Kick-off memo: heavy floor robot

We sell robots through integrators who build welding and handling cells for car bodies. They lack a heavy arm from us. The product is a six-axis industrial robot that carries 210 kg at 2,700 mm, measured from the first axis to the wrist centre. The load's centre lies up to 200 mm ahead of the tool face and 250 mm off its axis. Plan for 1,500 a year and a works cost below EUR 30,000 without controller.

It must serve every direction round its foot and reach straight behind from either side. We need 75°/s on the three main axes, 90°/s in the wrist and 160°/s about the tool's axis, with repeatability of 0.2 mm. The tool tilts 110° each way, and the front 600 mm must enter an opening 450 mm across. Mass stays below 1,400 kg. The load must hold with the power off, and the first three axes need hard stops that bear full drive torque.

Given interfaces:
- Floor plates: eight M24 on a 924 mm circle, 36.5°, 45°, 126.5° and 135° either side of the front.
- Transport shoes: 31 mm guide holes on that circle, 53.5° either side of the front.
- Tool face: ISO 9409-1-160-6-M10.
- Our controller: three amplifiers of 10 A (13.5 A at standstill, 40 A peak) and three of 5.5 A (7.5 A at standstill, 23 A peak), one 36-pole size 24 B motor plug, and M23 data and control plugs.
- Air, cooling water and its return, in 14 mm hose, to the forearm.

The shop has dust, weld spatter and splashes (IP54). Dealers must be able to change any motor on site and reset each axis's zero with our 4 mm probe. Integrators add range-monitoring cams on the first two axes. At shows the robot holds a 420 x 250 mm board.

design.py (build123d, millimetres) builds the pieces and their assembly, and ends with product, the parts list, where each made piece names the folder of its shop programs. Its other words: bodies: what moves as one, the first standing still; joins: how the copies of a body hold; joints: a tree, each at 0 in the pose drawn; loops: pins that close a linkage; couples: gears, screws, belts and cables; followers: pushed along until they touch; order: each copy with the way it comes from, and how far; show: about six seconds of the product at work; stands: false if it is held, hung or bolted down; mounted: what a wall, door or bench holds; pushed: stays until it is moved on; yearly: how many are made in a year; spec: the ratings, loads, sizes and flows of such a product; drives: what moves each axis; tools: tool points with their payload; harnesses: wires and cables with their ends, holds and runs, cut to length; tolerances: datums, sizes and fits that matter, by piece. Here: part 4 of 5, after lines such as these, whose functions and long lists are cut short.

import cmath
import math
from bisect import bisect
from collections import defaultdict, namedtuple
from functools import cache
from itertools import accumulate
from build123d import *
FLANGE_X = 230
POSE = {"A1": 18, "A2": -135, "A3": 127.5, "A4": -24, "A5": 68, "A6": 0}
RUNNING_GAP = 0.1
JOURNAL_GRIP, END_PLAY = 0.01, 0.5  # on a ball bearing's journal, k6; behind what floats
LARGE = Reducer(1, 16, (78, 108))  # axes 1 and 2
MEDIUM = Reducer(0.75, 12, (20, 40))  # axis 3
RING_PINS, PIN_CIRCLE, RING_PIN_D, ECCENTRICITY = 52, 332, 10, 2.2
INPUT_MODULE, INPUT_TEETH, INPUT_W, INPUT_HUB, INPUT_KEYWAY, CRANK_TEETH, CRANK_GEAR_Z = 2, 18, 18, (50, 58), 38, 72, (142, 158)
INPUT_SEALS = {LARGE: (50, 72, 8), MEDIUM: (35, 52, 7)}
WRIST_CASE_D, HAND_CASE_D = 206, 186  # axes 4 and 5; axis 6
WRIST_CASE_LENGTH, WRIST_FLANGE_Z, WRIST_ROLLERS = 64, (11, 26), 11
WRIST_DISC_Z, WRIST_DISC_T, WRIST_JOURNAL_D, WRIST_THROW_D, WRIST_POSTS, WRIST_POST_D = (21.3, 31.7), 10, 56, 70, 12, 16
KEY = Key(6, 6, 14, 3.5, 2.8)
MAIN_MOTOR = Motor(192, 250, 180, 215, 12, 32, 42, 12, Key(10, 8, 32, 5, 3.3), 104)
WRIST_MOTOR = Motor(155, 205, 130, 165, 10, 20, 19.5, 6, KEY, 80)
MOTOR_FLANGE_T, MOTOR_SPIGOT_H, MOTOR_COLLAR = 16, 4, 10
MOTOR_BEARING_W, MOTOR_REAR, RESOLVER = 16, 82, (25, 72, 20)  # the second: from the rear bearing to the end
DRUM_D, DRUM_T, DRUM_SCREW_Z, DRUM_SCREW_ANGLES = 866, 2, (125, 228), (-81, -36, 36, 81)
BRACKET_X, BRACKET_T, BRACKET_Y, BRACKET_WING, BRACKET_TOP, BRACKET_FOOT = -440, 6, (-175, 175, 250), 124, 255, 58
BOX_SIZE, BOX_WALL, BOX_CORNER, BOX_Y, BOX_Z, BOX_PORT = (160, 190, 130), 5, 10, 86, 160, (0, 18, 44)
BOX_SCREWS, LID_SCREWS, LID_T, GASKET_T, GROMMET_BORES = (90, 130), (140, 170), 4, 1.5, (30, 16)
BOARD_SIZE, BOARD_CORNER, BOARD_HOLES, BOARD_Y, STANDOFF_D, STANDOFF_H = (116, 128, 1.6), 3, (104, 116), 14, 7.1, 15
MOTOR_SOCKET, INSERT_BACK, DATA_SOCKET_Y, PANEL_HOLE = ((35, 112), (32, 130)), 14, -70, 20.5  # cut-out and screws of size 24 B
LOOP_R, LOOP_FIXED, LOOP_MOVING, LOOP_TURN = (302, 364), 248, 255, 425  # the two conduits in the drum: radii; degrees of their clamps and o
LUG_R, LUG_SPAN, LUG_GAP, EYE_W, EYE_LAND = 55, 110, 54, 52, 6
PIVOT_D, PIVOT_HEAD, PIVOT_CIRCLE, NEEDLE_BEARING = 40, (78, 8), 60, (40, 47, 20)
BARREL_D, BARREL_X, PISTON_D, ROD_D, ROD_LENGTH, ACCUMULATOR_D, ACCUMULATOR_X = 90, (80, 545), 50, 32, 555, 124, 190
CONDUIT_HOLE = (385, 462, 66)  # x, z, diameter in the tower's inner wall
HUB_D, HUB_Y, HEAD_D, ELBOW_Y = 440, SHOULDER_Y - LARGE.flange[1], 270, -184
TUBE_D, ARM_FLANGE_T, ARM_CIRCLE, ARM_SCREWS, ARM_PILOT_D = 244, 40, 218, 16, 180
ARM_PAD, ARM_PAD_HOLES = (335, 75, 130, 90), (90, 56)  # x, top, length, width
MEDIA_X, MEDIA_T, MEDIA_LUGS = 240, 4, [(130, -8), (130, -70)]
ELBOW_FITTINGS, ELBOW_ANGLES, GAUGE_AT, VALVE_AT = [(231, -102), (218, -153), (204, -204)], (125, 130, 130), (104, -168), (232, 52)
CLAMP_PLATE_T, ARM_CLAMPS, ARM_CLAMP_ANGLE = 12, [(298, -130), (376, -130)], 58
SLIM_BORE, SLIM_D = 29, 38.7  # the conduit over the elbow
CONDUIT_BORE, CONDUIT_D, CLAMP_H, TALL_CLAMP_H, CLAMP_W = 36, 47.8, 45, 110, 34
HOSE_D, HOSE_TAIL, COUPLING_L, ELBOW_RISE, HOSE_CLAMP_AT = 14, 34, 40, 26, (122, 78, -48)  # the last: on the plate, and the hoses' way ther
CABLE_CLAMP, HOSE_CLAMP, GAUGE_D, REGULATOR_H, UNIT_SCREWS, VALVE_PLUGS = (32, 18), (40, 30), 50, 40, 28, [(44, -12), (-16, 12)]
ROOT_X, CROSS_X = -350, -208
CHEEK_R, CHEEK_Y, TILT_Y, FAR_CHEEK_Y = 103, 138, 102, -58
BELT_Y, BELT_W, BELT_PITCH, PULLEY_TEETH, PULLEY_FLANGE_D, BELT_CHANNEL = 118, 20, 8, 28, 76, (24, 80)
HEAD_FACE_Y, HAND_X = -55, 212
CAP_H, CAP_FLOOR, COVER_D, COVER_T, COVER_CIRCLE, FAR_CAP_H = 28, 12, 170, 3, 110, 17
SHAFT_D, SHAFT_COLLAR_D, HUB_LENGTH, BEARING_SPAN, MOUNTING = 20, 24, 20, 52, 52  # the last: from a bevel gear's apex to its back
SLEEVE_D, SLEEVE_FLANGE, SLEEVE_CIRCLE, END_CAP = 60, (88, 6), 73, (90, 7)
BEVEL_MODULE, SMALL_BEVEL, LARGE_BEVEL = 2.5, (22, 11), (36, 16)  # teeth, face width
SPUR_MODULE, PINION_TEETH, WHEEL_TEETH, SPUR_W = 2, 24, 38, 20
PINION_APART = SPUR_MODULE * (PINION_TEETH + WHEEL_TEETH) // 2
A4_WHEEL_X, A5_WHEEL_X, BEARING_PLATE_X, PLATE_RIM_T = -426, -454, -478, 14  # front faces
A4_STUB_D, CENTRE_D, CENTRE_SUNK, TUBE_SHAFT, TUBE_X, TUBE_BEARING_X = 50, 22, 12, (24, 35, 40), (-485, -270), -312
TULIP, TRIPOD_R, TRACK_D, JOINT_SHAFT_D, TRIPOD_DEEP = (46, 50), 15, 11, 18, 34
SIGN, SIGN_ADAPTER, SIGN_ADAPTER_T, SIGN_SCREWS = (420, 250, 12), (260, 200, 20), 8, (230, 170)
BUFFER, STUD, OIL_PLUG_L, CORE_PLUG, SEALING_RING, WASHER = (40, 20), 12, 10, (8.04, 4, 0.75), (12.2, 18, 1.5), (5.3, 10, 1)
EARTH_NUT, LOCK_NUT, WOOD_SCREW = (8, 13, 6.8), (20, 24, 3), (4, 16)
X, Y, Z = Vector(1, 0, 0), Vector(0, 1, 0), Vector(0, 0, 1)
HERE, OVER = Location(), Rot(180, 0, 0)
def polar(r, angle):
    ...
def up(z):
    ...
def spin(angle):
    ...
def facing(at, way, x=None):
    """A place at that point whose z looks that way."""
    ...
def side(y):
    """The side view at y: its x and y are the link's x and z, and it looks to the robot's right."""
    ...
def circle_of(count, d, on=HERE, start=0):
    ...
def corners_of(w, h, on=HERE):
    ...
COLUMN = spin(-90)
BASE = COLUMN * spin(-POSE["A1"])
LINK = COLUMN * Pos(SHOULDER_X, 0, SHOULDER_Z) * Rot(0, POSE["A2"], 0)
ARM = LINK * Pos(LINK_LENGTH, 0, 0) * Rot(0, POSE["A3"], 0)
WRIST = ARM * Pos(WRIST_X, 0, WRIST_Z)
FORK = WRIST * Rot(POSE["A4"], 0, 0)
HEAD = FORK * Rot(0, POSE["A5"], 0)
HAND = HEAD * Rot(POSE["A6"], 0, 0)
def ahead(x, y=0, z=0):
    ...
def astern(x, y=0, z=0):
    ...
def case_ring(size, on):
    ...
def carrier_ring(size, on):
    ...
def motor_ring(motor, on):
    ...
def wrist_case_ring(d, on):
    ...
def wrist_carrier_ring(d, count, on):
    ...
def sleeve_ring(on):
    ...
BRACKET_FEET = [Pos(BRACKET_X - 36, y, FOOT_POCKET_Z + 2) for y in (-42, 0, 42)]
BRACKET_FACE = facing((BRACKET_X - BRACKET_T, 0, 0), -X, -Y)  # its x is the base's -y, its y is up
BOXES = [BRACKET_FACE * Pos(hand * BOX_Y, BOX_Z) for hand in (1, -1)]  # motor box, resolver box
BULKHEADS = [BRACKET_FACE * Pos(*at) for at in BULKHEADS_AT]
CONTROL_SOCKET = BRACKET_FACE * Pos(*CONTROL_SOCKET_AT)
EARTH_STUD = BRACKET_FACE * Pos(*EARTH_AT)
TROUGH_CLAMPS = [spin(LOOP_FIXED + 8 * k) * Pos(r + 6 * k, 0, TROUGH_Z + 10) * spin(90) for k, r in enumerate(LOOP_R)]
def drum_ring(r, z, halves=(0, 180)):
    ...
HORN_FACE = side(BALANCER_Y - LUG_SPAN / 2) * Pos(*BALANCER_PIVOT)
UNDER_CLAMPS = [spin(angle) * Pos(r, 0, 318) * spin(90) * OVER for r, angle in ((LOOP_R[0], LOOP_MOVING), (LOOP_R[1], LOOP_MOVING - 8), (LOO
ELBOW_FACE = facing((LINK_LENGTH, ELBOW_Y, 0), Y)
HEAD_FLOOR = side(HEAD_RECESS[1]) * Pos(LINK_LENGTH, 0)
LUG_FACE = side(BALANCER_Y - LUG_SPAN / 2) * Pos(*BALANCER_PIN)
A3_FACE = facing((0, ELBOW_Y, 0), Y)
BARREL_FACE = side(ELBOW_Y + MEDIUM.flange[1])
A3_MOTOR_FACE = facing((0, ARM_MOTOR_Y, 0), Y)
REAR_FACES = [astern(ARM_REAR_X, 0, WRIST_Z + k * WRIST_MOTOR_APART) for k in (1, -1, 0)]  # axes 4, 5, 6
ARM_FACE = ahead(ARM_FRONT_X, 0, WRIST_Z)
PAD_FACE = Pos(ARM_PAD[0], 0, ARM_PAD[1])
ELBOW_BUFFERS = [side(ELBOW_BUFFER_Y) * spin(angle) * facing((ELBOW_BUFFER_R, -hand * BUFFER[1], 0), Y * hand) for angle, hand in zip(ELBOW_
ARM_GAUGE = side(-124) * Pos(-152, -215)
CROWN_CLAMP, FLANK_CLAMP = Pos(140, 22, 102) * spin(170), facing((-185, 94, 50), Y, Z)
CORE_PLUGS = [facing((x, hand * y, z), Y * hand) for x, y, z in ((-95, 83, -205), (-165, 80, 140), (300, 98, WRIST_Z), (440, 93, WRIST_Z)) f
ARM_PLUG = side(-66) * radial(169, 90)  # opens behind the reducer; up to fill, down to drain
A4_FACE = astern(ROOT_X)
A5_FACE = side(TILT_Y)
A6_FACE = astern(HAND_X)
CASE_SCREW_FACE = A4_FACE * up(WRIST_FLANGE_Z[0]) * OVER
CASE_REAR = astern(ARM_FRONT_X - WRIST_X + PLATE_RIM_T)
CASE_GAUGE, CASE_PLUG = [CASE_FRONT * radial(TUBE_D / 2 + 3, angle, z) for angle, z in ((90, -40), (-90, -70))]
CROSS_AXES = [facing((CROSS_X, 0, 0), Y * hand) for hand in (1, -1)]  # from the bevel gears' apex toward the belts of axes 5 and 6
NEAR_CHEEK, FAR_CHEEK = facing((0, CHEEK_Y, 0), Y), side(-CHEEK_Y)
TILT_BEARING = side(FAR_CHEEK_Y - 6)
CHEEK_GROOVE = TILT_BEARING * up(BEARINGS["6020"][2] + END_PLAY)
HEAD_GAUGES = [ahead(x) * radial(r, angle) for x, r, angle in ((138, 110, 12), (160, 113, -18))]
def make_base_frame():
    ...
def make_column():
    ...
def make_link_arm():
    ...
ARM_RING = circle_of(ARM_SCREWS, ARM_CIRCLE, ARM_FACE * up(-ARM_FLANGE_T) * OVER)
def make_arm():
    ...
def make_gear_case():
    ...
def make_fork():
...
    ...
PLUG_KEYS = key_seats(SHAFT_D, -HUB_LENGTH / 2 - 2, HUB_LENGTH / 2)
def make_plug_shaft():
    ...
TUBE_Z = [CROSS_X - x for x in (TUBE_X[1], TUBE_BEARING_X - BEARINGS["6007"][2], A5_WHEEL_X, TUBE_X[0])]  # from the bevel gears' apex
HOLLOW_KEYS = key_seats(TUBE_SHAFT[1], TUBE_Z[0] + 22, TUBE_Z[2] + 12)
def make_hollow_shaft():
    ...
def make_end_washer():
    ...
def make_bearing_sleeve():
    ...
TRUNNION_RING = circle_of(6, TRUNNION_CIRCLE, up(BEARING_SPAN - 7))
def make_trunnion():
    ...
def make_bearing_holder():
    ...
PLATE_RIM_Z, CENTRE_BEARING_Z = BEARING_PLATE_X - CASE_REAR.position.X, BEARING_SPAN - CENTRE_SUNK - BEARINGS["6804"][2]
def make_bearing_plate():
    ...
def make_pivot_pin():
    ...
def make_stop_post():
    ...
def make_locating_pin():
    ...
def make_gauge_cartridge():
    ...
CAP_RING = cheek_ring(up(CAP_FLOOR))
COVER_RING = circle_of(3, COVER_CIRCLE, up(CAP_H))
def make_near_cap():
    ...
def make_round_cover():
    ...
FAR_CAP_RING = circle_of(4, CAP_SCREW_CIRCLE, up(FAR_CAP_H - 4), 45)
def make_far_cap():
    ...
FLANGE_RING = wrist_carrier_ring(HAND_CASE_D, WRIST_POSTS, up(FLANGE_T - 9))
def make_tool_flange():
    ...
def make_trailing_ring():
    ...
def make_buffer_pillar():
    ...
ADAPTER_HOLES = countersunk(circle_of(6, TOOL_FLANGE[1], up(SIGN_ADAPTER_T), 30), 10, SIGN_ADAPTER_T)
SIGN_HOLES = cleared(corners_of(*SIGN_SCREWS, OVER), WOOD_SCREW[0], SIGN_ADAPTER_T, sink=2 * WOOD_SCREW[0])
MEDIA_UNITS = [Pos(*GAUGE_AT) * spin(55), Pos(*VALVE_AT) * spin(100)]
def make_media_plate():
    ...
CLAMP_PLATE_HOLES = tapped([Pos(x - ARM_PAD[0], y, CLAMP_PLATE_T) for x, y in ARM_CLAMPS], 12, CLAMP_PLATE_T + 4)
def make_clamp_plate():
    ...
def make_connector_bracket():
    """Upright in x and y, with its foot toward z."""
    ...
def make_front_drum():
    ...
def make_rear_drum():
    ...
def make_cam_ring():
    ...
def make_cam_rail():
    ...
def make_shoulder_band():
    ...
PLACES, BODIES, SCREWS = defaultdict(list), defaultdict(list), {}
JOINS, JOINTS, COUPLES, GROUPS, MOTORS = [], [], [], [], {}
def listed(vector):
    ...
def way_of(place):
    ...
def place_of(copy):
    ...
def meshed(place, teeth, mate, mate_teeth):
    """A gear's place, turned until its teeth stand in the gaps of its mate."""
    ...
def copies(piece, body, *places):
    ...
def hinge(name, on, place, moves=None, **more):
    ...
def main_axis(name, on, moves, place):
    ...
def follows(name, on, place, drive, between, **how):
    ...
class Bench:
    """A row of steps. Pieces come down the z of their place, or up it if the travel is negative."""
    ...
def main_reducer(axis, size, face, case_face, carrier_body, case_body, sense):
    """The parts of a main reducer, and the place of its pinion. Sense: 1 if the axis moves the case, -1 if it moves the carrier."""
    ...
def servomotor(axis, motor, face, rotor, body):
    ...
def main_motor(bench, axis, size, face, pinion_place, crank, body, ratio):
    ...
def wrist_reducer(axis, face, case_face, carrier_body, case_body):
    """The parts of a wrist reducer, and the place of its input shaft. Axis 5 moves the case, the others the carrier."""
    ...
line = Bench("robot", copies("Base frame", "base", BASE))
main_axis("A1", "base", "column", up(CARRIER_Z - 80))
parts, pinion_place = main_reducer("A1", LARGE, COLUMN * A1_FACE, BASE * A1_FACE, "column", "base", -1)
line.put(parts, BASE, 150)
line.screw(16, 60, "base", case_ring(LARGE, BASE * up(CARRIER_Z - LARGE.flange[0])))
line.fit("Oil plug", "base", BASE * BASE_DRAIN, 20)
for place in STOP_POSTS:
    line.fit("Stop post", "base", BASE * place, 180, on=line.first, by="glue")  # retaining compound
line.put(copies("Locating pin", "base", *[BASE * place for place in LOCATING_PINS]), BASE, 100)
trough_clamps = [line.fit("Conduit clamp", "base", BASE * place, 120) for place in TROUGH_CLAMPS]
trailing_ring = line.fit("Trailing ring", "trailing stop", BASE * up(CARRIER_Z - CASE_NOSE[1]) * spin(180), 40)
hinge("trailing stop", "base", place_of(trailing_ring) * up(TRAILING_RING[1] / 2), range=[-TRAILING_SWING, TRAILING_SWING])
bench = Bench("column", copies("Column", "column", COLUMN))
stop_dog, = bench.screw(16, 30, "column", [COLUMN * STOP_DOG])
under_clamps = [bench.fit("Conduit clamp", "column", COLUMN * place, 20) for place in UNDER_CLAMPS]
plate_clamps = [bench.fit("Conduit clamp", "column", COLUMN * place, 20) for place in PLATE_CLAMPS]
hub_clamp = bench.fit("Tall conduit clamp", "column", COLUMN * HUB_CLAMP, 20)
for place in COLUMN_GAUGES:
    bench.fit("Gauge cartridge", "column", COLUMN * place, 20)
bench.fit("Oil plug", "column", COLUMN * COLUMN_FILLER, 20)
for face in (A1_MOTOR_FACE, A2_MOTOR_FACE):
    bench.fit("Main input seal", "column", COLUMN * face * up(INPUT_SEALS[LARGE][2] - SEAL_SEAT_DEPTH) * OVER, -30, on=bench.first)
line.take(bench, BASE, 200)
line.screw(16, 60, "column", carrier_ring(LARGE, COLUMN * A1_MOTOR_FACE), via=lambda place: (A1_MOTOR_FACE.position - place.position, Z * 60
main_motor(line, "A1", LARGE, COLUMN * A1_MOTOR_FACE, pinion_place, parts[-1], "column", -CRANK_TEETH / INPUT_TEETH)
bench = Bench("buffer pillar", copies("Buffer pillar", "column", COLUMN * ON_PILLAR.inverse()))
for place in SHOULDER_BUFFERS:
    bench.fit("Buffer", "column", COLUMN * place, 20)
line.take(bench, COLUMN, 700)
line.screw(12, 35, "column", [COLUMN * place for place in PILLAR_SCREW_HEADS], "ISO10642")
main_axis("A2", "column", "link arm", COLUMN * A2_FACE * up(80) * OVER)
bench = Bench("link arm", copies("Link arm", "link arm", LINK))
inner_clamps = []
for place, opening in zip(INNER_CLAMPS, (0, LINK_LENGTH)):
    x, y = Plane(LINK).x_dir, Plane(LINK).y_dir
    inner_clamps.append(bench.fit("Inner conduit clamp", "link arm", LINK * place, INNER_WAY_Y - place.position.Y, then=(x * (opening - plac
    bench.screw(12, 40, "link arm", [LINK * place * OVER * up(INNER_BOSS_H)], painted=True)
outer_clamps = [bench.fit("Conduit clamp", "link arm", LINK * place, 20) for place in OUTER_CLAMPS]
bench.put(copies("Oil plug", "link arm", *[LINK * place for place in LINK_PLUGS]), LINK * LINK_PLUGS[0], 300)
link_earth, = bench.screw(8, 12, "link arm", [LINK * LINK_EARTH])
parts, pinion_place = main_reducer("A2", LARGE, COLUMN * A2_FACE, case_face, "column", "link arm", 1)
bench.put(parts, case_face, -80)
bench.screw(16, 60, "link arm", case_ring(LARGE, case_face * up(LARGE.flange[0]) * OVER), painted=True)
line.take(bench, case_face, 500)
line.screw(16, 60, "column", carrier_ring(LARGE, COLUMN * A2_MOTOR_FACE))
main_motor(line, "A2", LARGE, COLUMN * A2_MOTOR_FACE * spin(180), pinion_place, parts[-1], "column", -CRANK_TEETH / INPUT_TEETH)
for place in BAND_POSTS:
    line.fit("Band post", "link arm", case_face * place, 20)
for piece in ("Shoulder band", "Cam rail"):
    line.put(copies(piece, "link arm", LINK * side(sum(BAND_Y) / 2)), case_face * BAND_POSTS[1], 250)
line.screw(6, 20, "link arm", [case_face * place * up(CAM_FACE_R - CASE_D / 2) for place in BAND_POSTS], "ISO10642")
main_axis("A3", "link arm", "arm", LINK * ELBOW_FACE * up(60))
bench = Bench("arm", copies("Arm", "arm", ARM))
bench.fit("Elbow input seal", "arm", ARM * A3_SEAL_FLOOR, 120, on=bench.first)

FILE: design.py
parts, pinion_place = main_reducer("A3", MEDIUM, LINK * ELBOW_FACE, ARM * A3_FACE, "link arm", "arm", 1)
bench.put(parts, ARM * BARREL_FACE, 120)
bench.screw(12, 45, "arm", case_ring(MEDIUM, ARM * side(ELBOW_Y + MEDIUM.flange[0])), painted=True)
main_motor(bench, "A3", MEDIUM, ARM * A3_MOTOR_FACE * spin(180), pinion_place, parts[-1], "arm", -CRANK_TEETH / INPUT_TEETH - 1 / RING_PINS)
for piece, places in (("Buffer", ELBOW_BUFFERS), ("Gauge cartridge", [ARM_GAUGE]), ("Oil plug", [ARM_PLUG])):
    for place in places:
        bench.fit(piece, "arm", ARM * place, 16)
for place in CORE_PLUGS:
    bench.fit("Core plug", "arm", ARM * place, 10, on=bench.first)  # sold oversize for a drilled hole and sprung in with sealant; drawn as fitted
line.take(bench, ARM * A3_FACE, 200)
line.screw(12, 45, "link arm", carrier_ring(MEDIUM, LINK * HEAD_FLOOR), painted=True)

# ---------------------------------------------------------------- in-line wrist: the reducers, and from these back to the motors the places of all shafts
# Axis 4 carries the shafts of axes 5 and 6 round with it, and axis 5 that of axis 6, so the controller turns their motors along.
main_axis("A4", "arm", "fork", WRIST * A4_FACE * up(10) * OVER)
roll_parts, roll_input = wrist_reducer("A4", FORK * A4_FACE, WRIST * A4_FACE, "fork", "arm")
main_axis("A5", "fork", "head", FORK * A5_FACE * up(10) * OVER)
tilt_parts, tilt_input = wrist_reducer("A5", FORK * A5_FACE, HEAD * A5_FACE, "fork", "head")
main_axis("A6", "head", "hand", HEAD * A6_FACE * up(10) * OVER)
hand_parts, hand_input = wrist_reducer("A6", HAND * A6_FACE, HEAD * A6_FACE, "hand", "head")
head_axis = hand_input * up(HAND_X) * OVER
idler_axis = meshed(HEAD * side(0), SMALL_BEVEL[0], head_axis, SMALL_BEVEL[0])
tube_axis, hand_cross = roll_input * up(ROOT_X - CROSS_X), FORK * CROSS_AXES[1]
tilt_cross = meshed(FORK * CROSS_AXES[0], LARGE_BEVEL[0], tube_axis, LARGE_BEVEL[0])
centre_axis = meshed(FORK * astern(CROSS_X), SMALL_BEVEL[0], hand_cross, SMALL_BEVEL[0])
GEAR_END, PULLEY_END = up(MOUNTING) * OVER, up(MOUNTING + BEARING_SPAN)


def cartridge(name, housing, seat, axis, body, housing_body, gear=True):
    """A sleeve with its shaft and small bevel gear."""
    unit = Bench(name, copies(housing, housing_body, seat * up(MOUNTING)))
    unit.stub_shaft(axis * up(MOUNTING), body, housing_body)
    return unit, gear and unit.hub("Small bevel gear", body, axis * GEAR_END, axis)


# tilting body with axis 6
head = Bench("tilting body", copies("Tilting body", "head", HEAD))
unit, head_gear = cartridge("hand cartridge", "Bearing sleeve", HEAD * ahead(0), head_axis, "A6 input", "head")
unit.fit("Key", "A6 input", head_axis * up(MOUNTING) * STUB_KEYS[1], 10)
head.take(unit, head_axis, 200)
head.screw(5, 16, "head", sleeve_ring(HEAD * ahead(0) * PULLEY_END), "ISO10642")
for parts, d, face in ((hand_parts, HAND_CASE_D, A6_FACE), (tilt_parts, WRIST_CASE_D, A5_FACE)):
    head.put(parts, HEAD * face, -120)
    head.screw(8, 30, "head", wrist_case_ring(d, HEAD * face * up(WRIST_FLANGE_Z[0]) * OVER), painted=True)
for place in HEAD_GAUGES:
    head.fit("Gauge cartridge", "head", HEAD * place, 16)
tool_flange = head.fit("Tool flange", "hand", HAND * ahead(HAND_X), 20)
head.screw(8, 25, "hand", [place_of(tool_flange) * place for place in FLANGE_RING])

# fork with its bevel gears and concentric shafts
wrist = Bench("wrist", copies("Fork", "fork", FORK))
tilt_gear = wrist.fit("Large bevel gear", "A5 cross shaft", tilt_cross, HUB_LENGTH / 2 - MOUNTING, then=[way_of(tube_axis) * 220])
unit, _ = cartridge("tilt cartridge", "Bearing sleeve", FORK * CROSS_AXES[0], tilt_cross, "A5 cross shaft", "fork", gear=False)
unit.fit("Key", "A5 cross shaft", tilt_cross * up(MOUNTING) * STUB_KEYS[0], 10)
wrist.take(unit, tilt_cross, 120)
wrist.cap_shaft("A5 cross shaft", tilt_cross * GEAR_END)
unit, cross_gear = cartridge("cross cartridge", "Bearing sleeve", hand_cross, hand_cross, "A6 cross shaft", "fork")
wrist.take(unit, hand_cross, 130)
for axis in CROSS_AXES:
    wrist.screw(5, 16, "fork", sleeve_ring(FORK * axis * PULLEY_END), "ISO10642")
unit = Bench("hollow shaft", copies("Bearing holder", "fork", FORK * ahead(ROOT_X)))
ring = unit.bearing("6007", tube_axis * up(CROSS_X - TUBE_BEARING_X), -30, "A5 hollow shaft", "fork", housing=unit.first)
hollow_shaft = unit.fit("Hollow shaft", "A5 hollow shaft", tube_axis, 100, on=ring)
for place in HOLLOW_KEYS:
    unit.fit("Key", "A5 hollow shaft", tube_axis * place, 10)
tube_gear = unit.fit("Hollow bevel gear", "A5 hollow shaft", tube_axis, -60, on=hollow_shaft)
ring = unit.bearing("6804", tube_axis * up(MOUNTING), -40, "A6 rotor", "A5 hollow shaft", housing=tube_gear)
centre_shaft = unit.fit("Centre shaft", "A6 rotor", centre_axis * up(MOUNTING), 260, on=ring)
centre_gear = unit.hub("Small bevel gear", "A6 rotor", centre_axis * GEAR_END, centre_axis)
wrist.take(unit, tube_axis, 150)

# axis 5 and the two belts
wrist.take(head, HEAD * ahead(0), 260)
unit, idler_gear = cartridge("trunnion", "Trunnion", HEAD * side(0), idler_axis, "A6 idler", "head")
unit.bearing("6020", FORK * TILT_BEARING, -70, "head", "fork", shaft=unit.first)  # pressed up to the collar; its outer ring floats in the cheek, so that the reducer alone locates the body
wrist.take(unit, idler_axis, 130)
wrist.screw(6, 60, "head", [place_of(unit.first) * place for place in TRUNNION_RING])
wrist.fit("Bore circlip", "fork", FORK * CHEEK_GROOVE, 70, on=wrist.first, by="snap")
plug_place = tilt_input * OVER * up(MOUNTING + BEARING_SPAN - TILT_Y)
unit = Bench("plug shaft", copies("Plug shaft", "A5 input", plug_place))
unit.put(copies("Key", "A5 input", *[plug_place * place for place in PLUG_KEYS]), plug_place * PLUG_KEYS[0], 10)
wrist.take(unit, plug_place, 70)
tilt_pulleys, hand_pulleys = [[wrist.hub("Flanged pulley", body, axis * PULLEY_END)] for body, axis in (("A5 cross shaft", tilt_cross), ("A6 cross shaft", hand_cross))]
tilt_belt, hand_belt = copies("Belt", "fork", *[FORK * axis * up(BELT_Y) for axis in CROSS_AXES])
wrist.steps.append({"put": [tilt_belt, hand_belt], "in_place": "threaded"})  # slack through their channels and over the flanges; the plain pulleys draw them taut
tilt_pulleys.append(wrist.fit("Plain pulley", "A5 input", plug_place, 50))
wrist.cap_shaft("A5 input", plug_place, 60)
hand_pulleys.append(wrist.hub("Plain pulley", "A6 idler", idler_axis * PULLEY_END))
for axis in CROSS_AXES:
    wrist.fit("End cap", "fork", FORK * axis * up(CHEEK_Y - END_CAP[1]), 20, on=wrist.first)
wrist.fit("Near cap", "fork", FORK * NEAR_CHEEK, 20)
wrist.screw(8, 60, "fork", [FORK * NEAR_CHEEK * place for place in CAP_RING])
wrist.fit("Round cover", "fork", FORK * NEAR_CHEEK * up(CAP_H), 20)
wrist.screw(4, 10, "fork", [FORK * NEAR_CHEEK * place * up(COVER_T) for place in COVER_RING], "ISO10642")
wrist.fit("Far cap", "fork", FORK * FAR_CHEEK, 20)
wrist.screw(5, 25, "fork", [FORK * FAR_CHEEK * place for place in FAR_CAP_RING], "ISO10642")

# axis 4 and the input gears
wrist.put(roll_parts, FORK * A4_FACE, 220)
wrist.screw(10, 80, "fork", wrist_carrier_ring(WRIST_CASE_D, WRIST_POSTS, FORK * A4_FACE * up(WRIST_CASE_LENGTH - 2)))
roll_wheel = wrist.fit("Roll wheel", "A4 input", roll_input * up(ROOT_X - A4_WHEEL_X), 140)
wrist.fit("Circlip", "A4 input", place_of(roll_wheel) * up(SPUR_W), 120, on=roll_parts[2], by="snap")
tilt_wheel = wrist.fit("Tilt wheel", "A5 hollow shaft", tube_axis * up(CROSS_X - BEARING_PLATE_X - END_PLAY) * OVER, -110, on=hollow_shaft)
wrist.put(copies("Gear case", "arm", WRIST), WRIST * CASE_REAR, 200)
wrist.screw(8, 30, "arm", wrist_case_ring(WRIST_CASE_D, WRIST * CASE_SCREW_FACE), painted=True, via=lambda place: [place.position - (WRIST * CASE_SCREW_FACE).position])
wrist.fit("Gauge cartridge", "arm", WRIST * CASE_GAUGE, 20)
wrist.fit("Oil plug", "arm", WRIST * CASE_PLUG, 20)
plate_place, tulips = WRIST * astern(BEARING_PLATE_X), {}
unit = Bench("bearing plate", copies("Bearing plate", "arm", plate_place))
wrist.bearing("6807", plate_place, 90, "A5 hollow shaft", "arm", hollow_shaft)
follows("A5 cross shaft", "fork", tilt_cross * up(MOUNTING + 6), "A5 input", tilt_pulleys, belt=tilt_belt)
follows("A5 hollow shaft", "fork", tube_axis * up(TUBE_Z[1] - 7), "A5 cross shaft", (tube_gear, tilt_gear), ratio=-1)
follows("A6 idler", "head", idler_axis * up(MOUNTING + 6), "A6 input", (idler_gear, head_gear), ratio=1)
follows("A6 cross shaft", "fork", hand_cross * up(MOUNTING + 6), "A6 idler", hand_pulleys, belt=hand_belt)
follows("A6 rotor", "fork", centre_axis * up(MOUNTING + 3), "A6 cross shaft", (centre_gear, cross_gear), ratio=-1)
for axis, piece, wheel, drive, hand in (("A4", "Roll pinion", roll_wheel, "A4 input", 1), ("A5", "Tilt pinion", tilt_wheel, "A5 hollow shaft", -1)):
    place = meshed(WRIST * astern(BEARING_PLATE_X, 0, hand * PINION_APART), PINION_TEETH, place_of(wheel), WHEEL_TEETH)
    unit.stub_shaft(place, f"{axis} pinion", "arm")
    follows(f"{axis} pinion", "arm", place * up(6), drive, (unit.hub(piece, f"{axis} pinion", place * OVER), wheel), ratio=-WHEEL_TEETH / PINION_TEETH)
    tulips[axis] = unit.hub("Tripod housing", f"{axis} pinion", place * up(BEARING_SPAN))
wrist.take(unit, plate_place, 140)
wrist.bearing("6804", plate_place * up(CENTRE_BEARING_Z), 40, "A6 rotor", "arm", centre_shaft)
tulips["A6"] = wrist.hub("Tripod housing", "A6 rotor", centre_axis * up(MOUNTING + CENTRE_SPAN))
line.take(wrist, ARM * ARM_FACE, 120)
line.screw(10, 75, "arm", [ARM * place for place in ARM_RING], painted=True, via=lambda place: [place.position - (ARM * ARM_FACE * up(-ARM_FLANGE_T)).position])

# joint shafts and wrist motors
for axis, face in zip(("A4", "A5", "A6"), REAR_FACES):
    front, straight = place_of(tulips[axis]), axis == "A6"
    unit, rotor = servomotor(axis, WRIST_MOTOR, ARM * face * spin(-90), front, "arm")
    rear = unit.hub("Tripod housing", f"{axis} rotor", rotor * up(-MOTOR_COLLAR) * OVER)
    place = front * facing((0, 0, TRIPOD_DEEP), (front.inverse() * place_of(rear)).position - Z * 2 * TRIPOD_DEEP)
    shaft, = copies("Straight shaft", "A6 rotor", place) if straight else copies("Joint shaft", f"{axis} joint shaft", place)
    line.put([shaft], front, 30, [*[((WRIST * Pos(BEARING_PLATE_X - BEARING_SPAN, 0)).position - front.position) / 2] * (not straight), way_of(place) * 760])
    if not straight:
        follows(f"{axis} joint shaft", "arm", place, f"{axis} pinion", (shaft, tulips[axis]), ratio=1)
        follows(f"{axis} rotor", "arm", rotor * up(10), f"{axis} joint shaft", (rear, shaft), ratio=1)
    line.take(unit, rotor, 80)
    line.screw(10, 35, "arm", motor_ring(WRIST_MOTOR, ARM * face * up(MOTOR_FLANGE_T)))

# ---------------------------------------------------------------- counterbalance
pivot, crank_pin = [face * up(-LUG_SPAN / 2) for face in (COLUMN * HORN_FACE, LINK * LUG_FACE)]
pull = (crank_pin.position - pivot.position).normalized()
pivot, crank_pin = [facing(place.position, way_of(place), pull) for place in (pivot, crank_pin)]
eyes = copies("Balancer barrel", "balancer", pivot) + copies("Balancer rod", "balancer rod", crank_pin)
plugs = copies("Balancer plug", "balancer", *[pivot * gallery.at for gallery in GALLERIES]) + copies("Balancer breather", "balancer", pivot * BREATHER.at)
bench = Bench("counterbalance", eyes + copies("Accumulator", "balancer", *[pivot * place for place in ACCUMULATORS]) + copies("Balancer gauge", "balancer", pivot * BALANCER_GAUGE) + plugs)
for eye, body, pin_body in zip(eyes, ("balancer", "balancer rod"), ("column", "link arm")):
    for place in (place_of(eye) * up(EYE_LAND / 2), place_of(eye) * OVER * up(EYE_LAND / 2)):
        cup, needles = copies("Needle cup", body, place) + copies("Needle cage", pin_body, place)  # the cage rolls between cup and pin, and is listed with the pin
        bench.put([cup, needles], place, 30)
        JOINS.append([cup, eye, "press"])
line.take(bench, facing((0, 0, 0), Z * 0.3 - pull), 400)  # pinned without pressure, and filled afterwards
line.steps[-1]["turn"] = {"at": listed(crank_pin.position), "axis": listed(way_of(crank_pin)), "angle": -14}
for face, body in ((COLUMN * HORN_FACE, "column"), (LINK * LUG_FACE, "link arm")):
    line.fit("Pivot pin", body, face, 120)
    line.screw(8, 20, body, circle_of(2, PIVOT_CIRCLE, face * up(PIVOT_HEAD[1])))
hinge("balancer", "column", pivot)
JOINTS.append({"name": "balancer rod", "type": "slide", "on": "balancer", "moves": "balancer rod", "at": listed(pivot.position + pull * (BARREL_X[1] - 25)), "axis": listed(pull)})

# ---------------------------------------------------------------- media plate and clamps on the arm
line.fit("Clamp plate", "arm", ARM * PAD_FACE, 20)
line.screw(8, 25, "arm", corners_of(*ARM_PAD_HOLES, ARM * PAD_FACE * up(CLAMP_PLATE_T)))
arm_clamps = [line.fit(piece, "arm", ARM * PAD_FACE * hole.at * spin(ARM_CLAMP_ANGLE), 20) for piece, hole in zip(("Slim conduit clamp", "Conduit clamp"), CLAMP_PLATE_HOLES)]
crown_clamp, flank_clamp = line.fit("Slim conduit clamp", "arm", ARM * CROWN_CLAMP, 20), line.fit("Cable clamp", "arm", ARM * FLANK_CLAMP, 20)
media_back = ARM * ahead(MEDIA_X)
media_front = media_back * up(MEDIA_T)
bench = Bench("media plate", copies("Media plate", "arm", media_back))
elbows = []
for at, angle in zip(ELBOW_FITTINGS, ELBOW_ANGLES):
    elbows.append(bench.fit("Elbow fitting", "arm", media_front * Pos(*at) * spin(angle), 50))
    bench.fit("Lock nut", "arm", media_back * Pos(*at) * OVER, 50)
regulator, valve_block = [bench.fit(piece, "arm", media_front * place, 20) for piece, place in zip(("Regulator", "Valve block"), MEDIA_UNITS)]
bench.fit("Regulator gauge", "arm", place_of(regulator) * up(REGULATOR_H), 20)

for x, y in VALVE_PLUGS:
    bench.fit("Valve plug", "arm", place_of(valve_block) * Pos(x, y, 58), 20, on=valve_block)  # plugged on and held by its own screw
bench.screw(5, 12, "arm", [place for unit in MEDIA_UNITS for place in circle_of(2, UNIT_SCREWS, media_back * unit * OVER)])
hose_clamp = bench.fit("Hose clamp", "arm", media_front * Pos(*HOSE_CLAMP_AT[:2]) * spin(HOSE_CLAMP_AT[2]), 20)
bench.screw(12, 16, "arm", [place_of(hose_clamp) * OVER * up(MEDIA_T)])
line.take(bench, ARM * A3_FACE, 150)
line.screw(8, 20, "arm", [media_front * Pos(*lug) for lug in MEDIA_LUGS], via=lambda place: (way_of(place) * 90, Plane(ARM).y_dir * 300))

# ---------------------------------------------------------------- cable drum and connector boxes
for piece, place in (("Front drum", BASE), ("Rear drum", BASE * spin(180))):
    bench = Bench(piece.lower(), copies(piece, "base", place))
    bench.fit("Cam ring", "base", place, 30)
    bench.screw(6, 8, "base", [place * hole for hole in drum_ring(DRUM_D / 2, DRUM_SCREW_Z[1], [0])], "ISO7380")
    line.take(bench, place * ahead(0), 520)
    line.screw(6, 12, "base", [place * hole for hole in drum_ring(DRUM_D / 2, DRUM_SCREW_Z[0], [0])], "ISO7380")
bench, bulkheads = Bench("bracket", copies("Connector bracket", "base", BASE * BRACKET_FACE)), []
for place in BULKHEADS:
    bulkheads.append(bench.fit("Bulkhead fitting", "base", BASE * place * up(-BRACKET_T) * OVER, 45))
    bench.fit("Lock nut", "base", BASE * place, 50)
control_socket = bench.fit("Panel socket", "base", BASE * CONTROL_SOCKET, 20)
bench.fit("Lock nut", "base", BASE * CONTROL_SOCKET * up(-BRACKET_T) * OVER, 50)
earth_stud, = bench.screw(8, 25, "base", [BASE * EARTH_STUD * up(-BRACKET_T) * OVER])
for k in range(2):  # the earth conductor from the controller goes between these
    bench.fit("Earth nut", "base", BASE * EARTH_STUD * up(k * EARTH_NUT[2]), 30)
line.take(bench, BASE * BRACKET_FACE, 140)
line.screw(10, 20, "base", [BASE * foot * up(BRACKET_T) for foot in BRACKET_FEET])
for box in BOXES:
    line.fit("Connector box", "base", BASE * box, 60)
    line.screw(6, 12, "base", corners_of(*BOX_SCREWS, BASE * box * up(BOX_WALL + 1)))
grommets = [line.fit(piece, "base", BASE * box * Pos(*BOX_PORT[:2]), 150) for piece, box in zip(("Wide grommet", "Narrow grommet"), BOXES)]
for rim in (BASE * box * up(BOX_SIZE[2]) for box in BOXES):  # the lids seat on the washers, and squeeze the foam by a third
    line.fit("Lid gasket", "base", rim, 20)
    line.put(copies("Washer", "base", *corners_of(*LID_SCREWS, rim)), rim, 20)
motor_lid, resolver_lid = [BASE * box * up(BOX_SIZE[2] + WASHER[2]) for box in BOXES]
bench = Bench("motor lid", copies("Motor lid", "base", motor_lid))
bench.put(copies("Motor socket", "base", motor_lid * up(LID_T)) + copies("Motor socket insert", "base", motor_lid * up(LID_T)), motor_lid, 30)
bench.screw(4, 8, "base", corners_of(*MOTOR_SOCKET[1], motor_lid * up(LID_T + 4)))
line.take(bench, motor_lid, 45)
bench = Bench("resolver lid", copies("Resolver lid", "base", resolver_lid))
for place in corners_of(*BOARD_HOLES, resolver_lid * Pos(0, BOARD_Y, LID_T) * OVER):
    bench.fit("Standoff", "base", place, -20, on=bench.first)  # self-clinching
board_place = resolver_lid * Pos(0, BOARD_Y, LID_T - STANDOFF_H) * Rot(0, 180, 0)
bench.fit("Resolver board", "base", board_place, 20)
bench.screw(4, 8, "base", corners_of(*BOARD_HOLES, board_place * up(BOARD_SIZE[2])))
data_socket = bench.fit("Panel socket", "base", resolver_lid * Pos(0, DATA_SOCKET_Y, LID_T), 20)
bench.fit("Lock nut", "base", resolver_lid * Pos(0, DATA_SOCKET_Y) * OVER, 20)
line.take(bench, resolver_lid, 45)
line.screw(5, 12, "base", [place for lid in (motor_lid, resolver_lid) for place in corners_of(*LID_SCREWS, lid * up(LID_T))], "ISO7380")

# ---------------------------------------------------------------- the sign that it holds
adapter = line.fit("Sign adapter", "hand", HAND * ahead(FLANGE_X), 20)
line.screw(10, 20, "hand", [place_of(adapter) * hole.at for hole in ADAPTER_HOLES], "ISO10642")
line.fit("Sign", "hand", place_of(adapter) * up(SIGN_ADAPTER_T), 20)
for place in (place_of(adapter) * hole.at for hole in SIGN_HOLES):
    line.fit("Wood screw", "hand", place, 18, then=[place.position - place_of(adapter).position])

# ================================================================ wiring
# The controller stands in a cabinet of its own, with the servo amplifiers, the brake output and the stop circuit that cuts them.
# Motor socket:   six amplifiers, 400 V three-phase; axes 1 to 3 are rated 10 A (13.5 A at standstill torque, 40 A peak), axes 4 to 6 5.5 A (7.5 A, 23 A);
#                 each brake takes 24 V through its motor's cable, 1.5 A on axes 1 to 3 and 0.9 A on axes 4 to 6.
# Data socket:    24 V, 0.3 A and RS-422 for the resolver board, which makes 12 V and 3.3 V and has a socket for each motor's resolver and winding sensor.
# Control socket: 24 V, 0.13 A for each of the two valves on the arm. Beside it: air, and cooling water there and back.
# Earth stud:     earths the base and, by a wire of its own, the link arm; column and arm are earthed through the cables of their motors.
MOTOR_CABLES = {MAIN_MOTOR: ("4x2.5+2x0.5 screened robot cable", 10.5, 10, 1.5), WRIST_MOTOR: ("4x1+2x0.5 screened robot cable", 8.5, 5.5, 0.9)}  # kind, diameter, rated amps, the brake's amps
DATA_NETS = ["+24V", "GND", "TXP", "TXN", "RXP", "RXN"]
CORE_COLOURS = ["white", "brown", "green", "yellow", "grey", "pink", "blue", "red"]  # DIN 47100
HOSE_COLOURS = ["blue", "red", "green"]
CONDUIT, SLIM_CONDUIT = f"conduit {CONDUIT_BORE}", f"conduit {SLIM_BORE}"


def resolver_nets(n):
    return ["EXCP", "EXCN", f"SIN{n}", "VMID", f"COS{n}", "VMID", f"TEMP{n}", "GND"]


def spots(frame, *points):
    return [[round(v, 1) for v in (frame * Pos(point)).position] for point in points]


def end(copy, by, place, **more):
    return {"on": copy, "by": by, "at": listed(place.position), "out": listed(way_of(place)), **more}


def held(clamp, height=CLAMP_H):
    ring = place_of(clamp) * ahead(0, 0, height)
    return {"by": clamp, "at": listed(ring.position), "along": listed(way_of(ring))}


def earthed(screw, out):
    return end(screw, "ring M8", place_of(screw), out=listed(out), row=listed(way_of(place_of(screw))))


def breakout(frame, at, along):
    place = frame * facing(at, along)
    return {"at": listed(place.position), "along": listed(way_of(place))}


def covered(cover, *via):
    return {"via": list(via), "cover": cover}


def drum_loop(r):
    """The loop of axis 1: along the floor of the base, up, and back under the column."""
    low, high = TROUGH_CLAMPS[0].position.Z + CLAMP_H - 20, UNDER_CLAMPS[0].position.Z - CLAMP_H + 15
    bend = [(LOOP_TURN + math.degrees(u / r), (low + high) / 2 + v) for u, v in (polar((high - low) / 2, a) for a in range(-90, 91, 45))]
    way = [*((a, low) for a in range(LOOP_FIXED + 25, LOOP_TURN - 10, 20)), *bend, *((a, high) for a in range(LOOP_TURN - 20, LOOP_MOVING + POSE["A1"] + 20, -20))]
    return spots(BASE, *[(*polar(r, angle), z) for angle, z in way])


motor_ends, motor_cables = {}, []
for n, axis in enumerate(sorted(MOTORS), 1):
    motor, housing, _ = MOTORS[axis]
    kind, d, amps, brake_amps = MOTOR_CABLES[motor]
    power, signal = [place_of(housing) * mouth for mouth in motor_sockets(motor)]
    motor_ends |= {f"XM{n}": end(housing, "M23 6", power, keyed="by length and label"), f"XP{n}": end(housing, "M23 12", signal, keyed="by length and label"),
                   f"X{n}": {"board": "Resolver board-1", "ref": f"J{n}", "fitted_in_place": True, "keyed": "by label"}}
    cores = [(f"U{n}", "black", amps), (f"V{n}", "brown", amps), (f"PE{n}", "green-yellow", 0), (f"BRAKE{n}", "red 0.5 mm2", brake_amps), (f"RETURN{n}", "blue 0.5 mm2", brake_amps), (f"W{n}", "grey", amps)]
    motor_cables += [{"kind": kind, "d": d, "from": "X30", "to": f"XM{n}", "cores": [[name, str(6 * (n - 1) + pin), str(pin), *rest] for pin, (name, *rest) in enumerate(cores, 1)]},
                     {"kind": "8x0.14 screened twisted-pair robot cable", "d": 5, "from": f"X{n}", "to": f"XP{n}",
                      "cores": [[name, str(pin), str(pin), colour, 0.03] for pin, (name, colour) in enumerate(zip(resolver_nets(n), CORE_COLOURS), 1)]}]

# The hinged clamps, the split grommets and the earth screws are closed as the harnesses are laid, but listed at the steps that mount them
CABLE_SET = {
    "name": "Cable set", "after": grommets[1],
    "ends": {"X30": end("Motor socket-1", "heavy-duty 36", motor_lid * up(LID_T - INSERT_BACK) * OVER, drawn="Motor socket insert-1", fitted_in_place=True, amps=16, mm2=2.5), **motor_ends,
             "earth": earthed(earth_stud, Plane(BASE).y_dir), "link earth": earthed(link_earth, -Plane(LINK).x_dir)},
    "holds": {"port": breakout(BASE, (-462, BOX_Y, 178), X), "boxes": breakout(BASE, (-292, -158, 160), (0.6, -0.7, -0.3)), "trough": held(trough_clamps[0]),
              "under 1": held(under_clamps[0]), "under 2": held(under_clamps[2]), "under 3": held(under_clamps[3]),
              "tower": breakout(COLUMN, (240, 190, 372), (0.7, -0.45, 0.55)), "hub": held(hub_clamp, TALL_CLAMP_H), "link 1": held(inner_clamps[0]), "link 2": held(inner_clamps[1]),
              "arm": held(arm_clamps[0]), "crown": held(crown_clamp), "rear": breakout(ARM, (-110, 125, 150), (-1, 0.1, -0.2)), "flank": held(flank_clamp, CABLE_CLAMP[0])},
    "runs": [
        covered("braid", "X30", 308, *spots(BASE, (-445, -BOX_Y, 178), (-370, -96, 178)), "boxes"),
        *[[f"X{n}", 115, "port"] for n in range(1, 7)],
        covered("braid", "port", 340, *spots(BASE, (-435, BOX_Y, 178), (-400, 76, 178), (-360, 0, 178), (-340, -90, 178)), "boxes"),
        covered(CONDUIT, "boxes", 240, "trough", 2100, *drum_loop(LOOP_R[0]), "under 1", 502, *spots(COLUMN, (*polar(LOOP_R[0], 212), 273)), "under 2",
                360, *spots(COLUMN, (*polar(LOOP_R[0], 130), 273)), "under 3", 305, *spots(COLUMN, (130, 275, 290), (200, 222, 335)), "tower"),
        ["tower", 535, *spots(COLUMN, (290, 180, 460), (225, 195, 530), (150, 185, 470), (90, 150, 400)), "XM1"],
        ["tower", 535, *spots(COLUMN, (280, 190, 450), (220, 215, 500), (120, 210, 440), (20, 165, 405)), "XP1"],
        ["tower", 630, *spots(COLUMN, (260, 150, 500), (215, 140, 650), (210, 135, 800), (265, 135, 872)), "XM2"],
        ["tower", 690, *spots(COLUMN, (350, 160, 490), (470, 150, 640), (485, 150, 800), (425, 160, 870)), "XP2"],
        covered(CONDUIT, "tower", 445, *spots(COLUMN, (350, 115, 440), (CONDUIT_HOLE[0], 50, CONDUIT_HOLE[1])), "hub",
                750, *spots(COLUMN, (355, -265, 495), (320, -295, 610)), *spots(LINK, (40, -295, -10)), "link 1", 645, "link 2"),
        covered(SLIM_CONDUIT, "link 2", 1250, *spots(LINK, (1060, -315, -10), (1220, -345, -10), (1290, -345, -120), (1260, -310, -250)), *spots(ARM, (280, -230, 135)), "arm",
                297, *spots(ARM, (308, -50, 135), (237, 9, 142)), "crown"),
        ["earth", 230, *spots(BASE, (-425, -175, 215), (-380, -140, 195)), "boxes"], ["link 2", 365, *spots(LINK, (1060, -280, 30), (1170, -228, 60)), "link earth"],
        ["crown", 280, "XM3"], ["crown", 255, "XP3"],
        covered("braid", "crown", 280, *spots(ARM, (0, 85, 168)), "rear", 145, *spots(ARM, (-170, 126, 115)), "flank"),
        ["rear", 178, "XM4"], ["rear", 192, "XP4"],
        *[["flank", length, plug] for plug, length in (("XM5", 300), ("XP5", 360), ("XM6", 145), ("XP6", 190))],
    ],
    "cables": motor_cables,
    "wires": [["PE", "earth.1", "link earth.1", "4 mm2 green-yellow flex"]],
}
DATA_LEAD = {
    "name": "Data lead", "after": data_socket,
    "ends": {"X31": end(data_socket, "solder", place_of(data_socket) * up(-12) * OVER, pitch=2.5, row=listed(Plane(resolver_lid).x_dir)), "board": {"board": "Resolver board-1", "ref": "J7"}},
    "runs": [covered("twisted", "X31", 100, *spots(board_place, (5, -79, 28), (29, -59, 34)), "board")],
    "wires": [[name, f"X31.{pin}", f"board.{pin}", f"AWG24 {colour}", 0.3 if pin < 3 else 0.03] for pin, (name, colour) in enumerate(zip(DATA_NETS, CORE_COLOURS), 1)],
}
MEDIA_SUPPLY = {
    "name": "Media supply", "after": "Connector box-2",
    "ends": {**{f"{colour} in": end(copy, "fitting", place_of(copy) * up(HOSE_TAIL)) for colour, copy in zip(HOSE_COLOURS, bulkheads)},
             **{f"{colour} out": end(copy, "fitting", place_of(copy) * ahead(HOSE_TAIL, 0, ELBOW_RISE)) for colour, copy in zip(HOSE_COLOURS, elbows)},
             "X41": end(control_socket, "solder", place_of(control_socket) * up(-12) * OVER, pitch=2.5, row=[0, 0, 1]), "valves": end(valve_block, "M12 4", place_of(valve_block) * VALVE_SOCKET)},
    "holds": {"bracket": breakout(BASE, (-262, -262, 135), (0.75, -0.5, -0.4)), "trough": held(trough_clamps[1]), "under": held(under_clamps[1]),
              **{f"plate {3 - k}": held(clamp) for k, clamp in enumerate(plate_clamps)}, "link 1": held(outer_clamps[0]), "link 2": held(outer_clamps[1]),
              "arm": held(arm_clamps[1]), "hoses": held(hose_clamp, HOSE_CLAMP[0])},
    "runs": [
        *[[name, length, "bracket"] for name, length in (("blue in", 185), ("red in", 172), ("green in", 172), ("X41", 185))],
        covered(CONDUIT, "bracket", 208, "trough", 2600, *drum_loop(LOOP_R[1]), "under",
                655, *spots(COLUMN, (*polar(358, 218), 280), (*polar(360, 190), 333), (*polar(366, 167), 388)), "plate 1",
                550, *spots(COLUMN, (*polar(420, 110), 403)), "plate 2", 645, *spots(COLUMN, (*polar(470, 47), 395), (*polar(485, 33), 395), (*polar(468, 20), 400)), "plate 3",
                950, *spots(COLUMN, (360, -300, 420), (280, -425, 510), (250, -455, 680)), *spots(LINK, (170, -470, 70)), "link 1", 357, "link 2",
                1560, *spots(LINK, (1050, -430, 70), (1230, -420, 20), (1320, -400, -150), (1260, -350, -320)), *spots(ARM, (360, -240, 135)), "arm"),
        covered("ties", "arm", 325, *spots(ARM, (388, -50, 135), (335, 30, 135)), "hoses"),
        *[["hoses", length, name] for name, length in (("blue out", 185), ("red out", 230), ("green out", 290), ("valves", 215))],
    ],
    "cables": [*[{"kind": f"{colour} PU hose 14x9", "d": HOSE_D, "from": f"{colour} in", "to": f"{colour} out"} for colour in HOSE_COLOURS],
               {"kind": "4x0.34 robot cable", "d": 5, "from": "X41", "to": "valves",
                "cores": [["VALVE1", "1", "1", "brown", 0.13], ["VALVE2", "2", "2", "white", 0.13], ["0V", "3", "3", "blue", 0.26], ["FE", "4", "4", "black", 0]]}],
}


def air_line(name, length, source, outlet, user):
    return {"name": name, "ends": {"out": end(source, "fitting", place_of(source) * outlet), "in": end(user, "fitting", place_of(user) * AIR_IN)},
            "runs": [["out", length, "in"]], "cables": [{"kind": "black PU hose 6x4", "d": 6, "from": "out", "to": "in"}]}


HARNESSES = [CABLE_SET, DATA_LEAD, MEDIA_SUPPLY, air_line("Regulator feed", 190, elbows[0], up(-COUPLING_L) * OVER, regulator), air_line("Valve feed", 340, regulator, AIR_OUT, valve_block)]

if __name__ == "__main__":
    assembly = Compound(children=[
        *[at * make_base_frame() for at in PLACES["Base frame"]],  # Base frame
        *[at * make_reducer_case(LARGE) for at in PLACES["Main reducer case"]],  # Main reducer case
        *[at * make_reducer_carrier(LARGE) for at in PLACES["Main reducer carrier"]],  # Main reducer carrier
        *[at * make_main_seal(LARGE) for at in PLACES["Main reducer seal"]],  # Main reducer seal
        *[at * make_o_ring(LARGE) for at in PLACES["Main reducer O-ring"]],  # Main reducer O-ring
        *[at * make_face_ring(LARGE) for at in PLACES["Main reducer face ring"]],  # Main reducer face ring
        *[at * make_main_bearing(LARGE, outer=False) for at in PLACES["Main reducer bearing inner"]],  # Main reducer bearing inner
        *[at * make_main_bearing(LARGE, outer=True) for at in PLACES["Main reducer bearing outer"]],  # Main reducer bearing outer
        *[at * make_reducer_crank(LARGE) for at in PLACES["Main reducer crank"]],  # Main reducer crank
        *[at * make_reducer_disc(LARGE) for at in PLACES["Main reducer disc"]],  # Main reducer disc
        *[at * make_oil_plug() for at in PLACES["Oil plug"]],  # Oil plug
        *[at * make_stop_post() for at in PLACES["Stop post"]],  # Stop post
        *[at * make_locating_pin() for at in PLACES["Locating pin"]],  # Locating pin
        *[at * make_conduit_clamp(CLAMP_H) for at in PLACES["Conduit clamp"]],  # Conduit clamp
        *[at * make_trailing_ring() for at in PLACES["Trailing ring"]],  # Trailing ring
        *[at * make_column() for at in PLACES["Column"]],  # Column
        *[at * make_conduit_clamp(TALL_CLAMP_H) for at in PLACES["Tall conduit clamp"]],  # Tall conduit clamp
        *[at * make_gauge_cartridge() for at in PLACES["Gauge cartridge"]],  # Gauge cartridge
        *[at * make_shaft_seal(*INPUT_SEALS[LARGE]) for at in PLACES["Main input seal"]],  # Main input seal
        *[at * make_motor_housing(MAIN_MOTOR) for at in PLACES["Main motor housing"]],  # Main motor housing
        *[at * make_motor_rotor(MAIN_MOTOR) for at in PLACES["Main motor rotor"]],  # Main motor rotor
        *[at * make_motor_stator(MAIN_MOTOR) for at in PLACES["Main motor stator"]],  # Main motor stator
        *[at * make_motor_brake(MAIN_MOTOR) for at in PLACES["Main motor brake"]],  # Main motor brake
        *[at * make_ring(*RESOLVER) for at in PLACES["Main motor resolver"]],  # Main motor resolver
        *[at * make_motor_bearing(MAIN_MOTOR) for at in PLACES["Main motor bearing"]],  # Main motor bearing
        *[at * make_key(MAIN_MOTOR.key) for at in PLACES["Motor key"]],  # Motor key
        *[at * make_main_pinion() for at in PLACES["Main pinion"]],  # Main pinion
        *[at * make_ring(*SEALING_RING) for at in PLACES["Sealing ring"]],  # Sealing ring
        *[at * make_buffer_pillar() for at in PLACES["Buffer pillar"]],  # Buffer pillar
        *[at * make_buffer() for at in PLACES["Buffer"]],  # Buffer
        *[at * make_link_arm() for at in PLACES["Link arm"]],  # Link arm
        *[at * make_conduit_clamp(CLAMP_H, stud=False) for at in PLACES["Inner conduit clamp"]],  # Inner conduit clamp
        *[at * make_band_post() for at in PLACES["Band post"]],  # Band post
        *[at * make_cam_rail() for at in PLACES["Cam rail"]],  # Cam rail
        *[at * make_shoulder_band() for at in PLACES["Shoulder band"]],  # Shoulder band
        *[at * make_arm() for at in PLACES["Arm"]],  # Arm
        *[at * make_shaft_seal(*INPUT_SEALS[MEDIUM]) for at in PLACES["Elbow input seal"]],  # Elbow input seal
        *[at * make_reducer_case(MEDIUM) for at in PLACES["Elbow reducer case"]],  # Elbow reducer case
        *[at * make_reducer_carrier(MEDIUM) for at in PLACES["Elbow reducer carrier"]],  # Elbow reducer carrier
        *[at * make_main_seal(MEDIUM) for at in PLACES["Elbow reducer seal"]],  # Elbow reducer seal
        *[at * make_o_ring(MEDIUM) for at in PLACES["Elbow reducer O-ring"]],  # Elbow reducer O-ring
        *[at * make_face_ring(MEDIUM) for at in PLACES["Elbow reducer face ring"]],  # Elbow reducer face ring
        *[at * make_main_bearing(MEDIUM, outer=False) for at in PLACES["Elbow reducer bearing inner"]],  # Elbow reducer bearing inner
        *[at * make_main_bearing(MEDIUM, outer=True) for at in PLACES["Elbow reducer bearing outer"]],  # Elbow reducer bearing outer
        *[at * make_reducer_crank(MEDIUM) for at in PLACES["Elbow reducer crank"]],  # Elbow reducer crank
        *[at * make_reducer_disc(MEDIUM) for at in PLACES["Elbow reducer disc"]],  # Elbow reducer disc
        *[at * make_elbow_pinion() for at in PLACES["Elbow pinion"]],  # Elbow pinion
        *[at * make_core_plug() for at in PLACES["Core plug"]],  # Core plug
        *[at * make_wrist_case(WRIST_CASE_D) for at in PLACES["A4 reducer case"]],  # A4 reducer case
        *[at * make_wrist_carrier("A4") for at in PLACES["A4 reducer carrier"]],  # A4 reducer carrier
        *[at * make_wrist_eccentric("A4") for at in PLACES["A4 reducer shaft"]],  # A4 reducer shaft
        *[at * make_wrist_rollers(WRIST_CASE_D) for at in PLACES["A4 reducer rollers"]],  # A4 reducer rollers
        *[at * make_wrist_disc(WRIST_CASE_D) for at in PLACES["A4 reducer disc"]],  # A4 reducer disc

        *[at * make_wrist_case(WRIST_CASE_D) for at in PLACES["A5 reducer case"]],  # A5 reducer case
        *[at * make_wrist_carrier("A5") for at in PLACES["A5 reducer carrier"]],  # A5 reducer carrier
        *[at * make_wrist_eccentric("A5") for at in PLACES["A5 reducer shaft"]],  # A5 reducer shaft
        *[at * make_wrist_rollers(WRIST_CASE_D) for at in PLACES["A5 reducer rollers"]],  # A5 reducer rollers
        *[at * make_wrist_disc(WRIST_CASE_D) for at in PLACES["A5 reducer disc"]],  # A5 reducer disc
        *[at * make_wrist_case(HAND_CASE_D) for at in PLACES["A6 reducer case"]],  # A6 reducer case
        *[at * make_wrist_carrier("A6") for at in PLACES["A6 reducer carrier"]],  # A6 reducer carrier
        *[at * make_wrist_eccentric("A6") for at in PLACES["A6 reducer shaft"]],  # A6 reducer shaft
        *[at * make_wrist_rollers(HAND_CASE_D) for at in PLACES["A6 reducer rollers"]],  # A6 reducer rollers
        *[at * make_wrist_disc(HAND_CASE_D) for at in PLACES["A6 reducer disc"]],  # A6 reducer disc
        *[at * make_tilting_body() for at in PLACES["Tilting body"]],  # Tilting body
        *[at * make_bearing_sleeve() for at in PLACES["Bearing sleeve"]],  # Bearing sleeve
        *[at * make_bearing_inner("6004") for at in PLACES["Bearing 6004 inner"]],  # Bearing 6004 inner
        *[at * make_bearing_outer("6004") for at in PLACES["Bearing 6004 outer"]],  # Bearing 6004 outer
        *[at * make_stub_shaft() for at in PLACES["Stub shaft"]],  # Stub shaft
        *[at * make_key(KEY) for at in PLACES["Key"]],  # Key
        *[at * make_bevel_gear(*SMALL_BEVEL) for at in PLACES["Small bevel gear"]],  # Small bevel gear
        *[at * make_end_washer() for at in PLACES["End washer"]],  # End washer
        *[at * make_tool_flange() for at in PLACES["Tool flange"]],  # Tool flange
        *[at * make_fork() for at in PLACES["Fork"]],  # Fork
        *[at * make_bevel_gear(*LARGE_BEVEL) for at in PLACES["Large bevel gear"]],  # Large bevel gear
        *[at * make_bearing_holder() for at in PLACES["Bearing holder"]],  # Bearing holder
        *[at * make_bearing_inner("6007") for at in PLACES["Bearing 6007 inner"]],  # Bearing 6007 inner
        *[at * make_bearing_outer("6007") for at in PLACES["Bearing 6007 outer"]],  # Bearing 6007 outer
        *[at * make_hollow_shaft() for at in PLACES["Hollow shaft"]],  # Hollow shaft
        *[at * make_bevel_gear(*LARGE_BEVEL, on_tube=True) for at in PLACES["Hollow bevel gear"]],  # Hollow bevel gear
        *[at * make_bearing_inner("6804") for at in PLACES["Bearing 6804 inner"]],  # Bearing 6804 inner
        *[at * make_bearing_outer("6804") for at in PLACES["Bearing 6804 outer"]],  # Bearing 6804 outer
        *[at * make_centre_shaft() for at in PLACES["Centre shaft"]],  # Centre shaft
        *[at * make_bearing_inner("6020") for at in PLACES["Bearing 6020 inner"]],  # Bearing 6020 inner
        *[at * make_bearing_outer("6020") for at in PLACES["Bearing 6020 outer"]],  # Bearing 6020 outer
        *[at * make_trunnion() for at in PLACES["Trunnion"]],  # Trunnion
        *[at * make_plug_shaft() for at in PLACES["Plug shaft"]],  # Plug shaft
        *[at * make_pulley(flanged=True) for at in PLACES["Flanged pulley"]],  # Flanged pulley
        *[at * make_belt() for at in PLACES["Belt"]],  # Belt
        *[at * make_pulley(flanged=False) for at in PLACES["Plain pulley"]],  # Plain pulley
        *[at * make_ring(0, *END_CAP) for at in PLACES["End cap"]],  # End cap
        *[at * make_near_cap() for at in PLACES["Near cap"]],  # Near cap
        *[at * make_round_cover() for at in PLACES["Round cover"]],  # Round cover
        *[at * make_far_cap() for at in PLACES["Far cap"]],  # Far cap
        *[at * make_roll_wheel() for at in PLACES["Roll wheel"]],  # Roll wheel
        *[at * make_circlip() for at in PLACES["Circlip"]],  # Circlip
        *[at * make_bore_circlip() for at in PLACES["Bore circlip"]],  # Bore circlip
        *[at * make_tilt_wheel() for at in PLACES["Tilt wheel"]],  # Tilt wheel
        *[at * make_gear_case() for at in PLACES["Gear case"]],  # Gear case
        *[at * make_bearing_plate() for at in PLACES["Bearing plate"]],  # Bearing plate
        *[at * make_bearing_inner("6807") for at in PLACES["Bearing 6807 inner"]],  # Bearing 6807 inner
        *[at * make_bearing_outer("6807") for at in PLACES["Bearing 6807 outer"]],  # Bearing 6807 outer
        *[at * make_roll_pinion() for at in PLACES["Roll pinion"]],  # Roll pinion
        *[at * make_tulip() for at in PLACES["Tripod housing"]],  # Tripod housing
        *[at * make_tilt_pinion() for at in PLACES["Tilt pinion"]],  # Tilt pinion
        *[at * make_motor_housing(WRIST_MOTOR) for at in PLACES["Wrist motor housing"]],  # Wrist motor housing
        *[at * make_motor_rotor(WRIST_MOTOR) for at in PLACES["Wrist motor rotor"]],  # Wrist motor rotor
        *[at * make_motor_stator(WRIST_MOTOR) for at in PLACES["Wrist motor stator"]],  # Wrist motor stator
        *[at * make_motor_brake(WRIST_MOTOR) for at in PLACES["Wrist motor brake"]],  # Wrist motor brake
        *[at * make_ring(*RESOLVER) for at in PLACES["Wrist motor resolver"]],  # Wrist motor resolver
        *[at * make_motor_bearing(WRIST_MOTOR) for at in PLACES["Wrist motor bearing"]],  # Wrist motor bearing
        *[at * make_joint_shaft() for at in PLACES["Joint shaft"]],  # Joint shaft
        *[at * make_joint_shaft(offset=0) for at in PLACES["Straight shaft"]],  # Straight shaft
        *[at * make_balancer_barrel() for at in PLACES["Balancer barrel"]],  # Balancer barrel
        *[at * make_balancer_rod() for at in PLACES["Balancer rod"]],  # Balancer rod
        *[at * make_accumulator() for at in PLACES["Accumulator"]],  # Accumulator
        *[at * make_gauge() for at in PLACES["Balancer gauge"]],  # Balancer gauge
        *[at * make_barrel_plug() for at in PLACES["Balancer plug"]],  # Balancer plug
        *[at * make_barrel_plug(breather=True) for at in PLACES["Balancer breather"]],  # Balancer breather
        *[at * make_ring(NEEDLE_BEARING[1] - 2, *NEEDLE_BEARING[1:]) for at in PLACES["Needle cup"]],  # Needle cup
        *[at * make_ring(NEEDLE_BEARING[0], NEEDLE_BEARING[1] - 2 - RUNNING_GAP, NEEDLE_BEARING[2]) for at in PLACES["Needle cage"]],  # Needle cage
        *[at * make_pivot_pin() for at in PLACES["Pivot pin"]],  # Pivot pin
        *[at * make_clamp_plate() for at in PLACES["Clamp plate"]],  # Clamp plate
        *[at * make_conduit_clamp(CLAMP_H, SLIM_D) for at in PLACES["Slim conduit clamp"]],  # Slim conduit clamp
        *[at * make_conduit_clamp(*CABLE_CLAMP) for at in PLACES["Cable clamp"]],  # Cable clamp
        *[at * make_media_plate() for at in PLACES["Media plate"]],  # Media plate
        *[at * make_bulkhead(elbow=True) for at in PLACES["Elbow fitting"]],  # Elbow fitting
        *[at * make_nut(*LOCK_NUT) for at in PLACES["Lock nut"]],  # Lock nut
        *[at * make_regulator() for at in PLACES["Regulator"]],  # Regulator
        *[at * make_valve_block() for at in PLACES["Valve block"]],  # Valve block
        *[at * make_gauge() for at in PLACES["Regulator gauge"]],  # Regulator gauge
        *[at * make_valve_plug() for at in PLACES["Valve plug"]],  # Valve plug
        *[at * make_conduit_clamp(*HOSE_CLAMP, stud=False) for at in PLACES["Hose clamp"]],  # Hose clamp
        *[at * make_front_drum() for at in PLACES["Front drum"]],  # Front drum
        *[at * make_cam_ring() for at in PLACES["Cam ring"]],  # Cam ring
        *[at * make_rear_drum() for at in PLACES["Rear drum"]],  # Rear drum
        *[at * make_connector_bracket() for at in PLACES["Connector bracket"]],  # Connector bracket
        *[at * make_bulkhead(elbow=False) for at in PLACES["Bulkhead fitting"]],  # Bulkhead fitting
        *[at * make_panel_socket() for at in PLACES["Panel socket"]],  # Panel socket
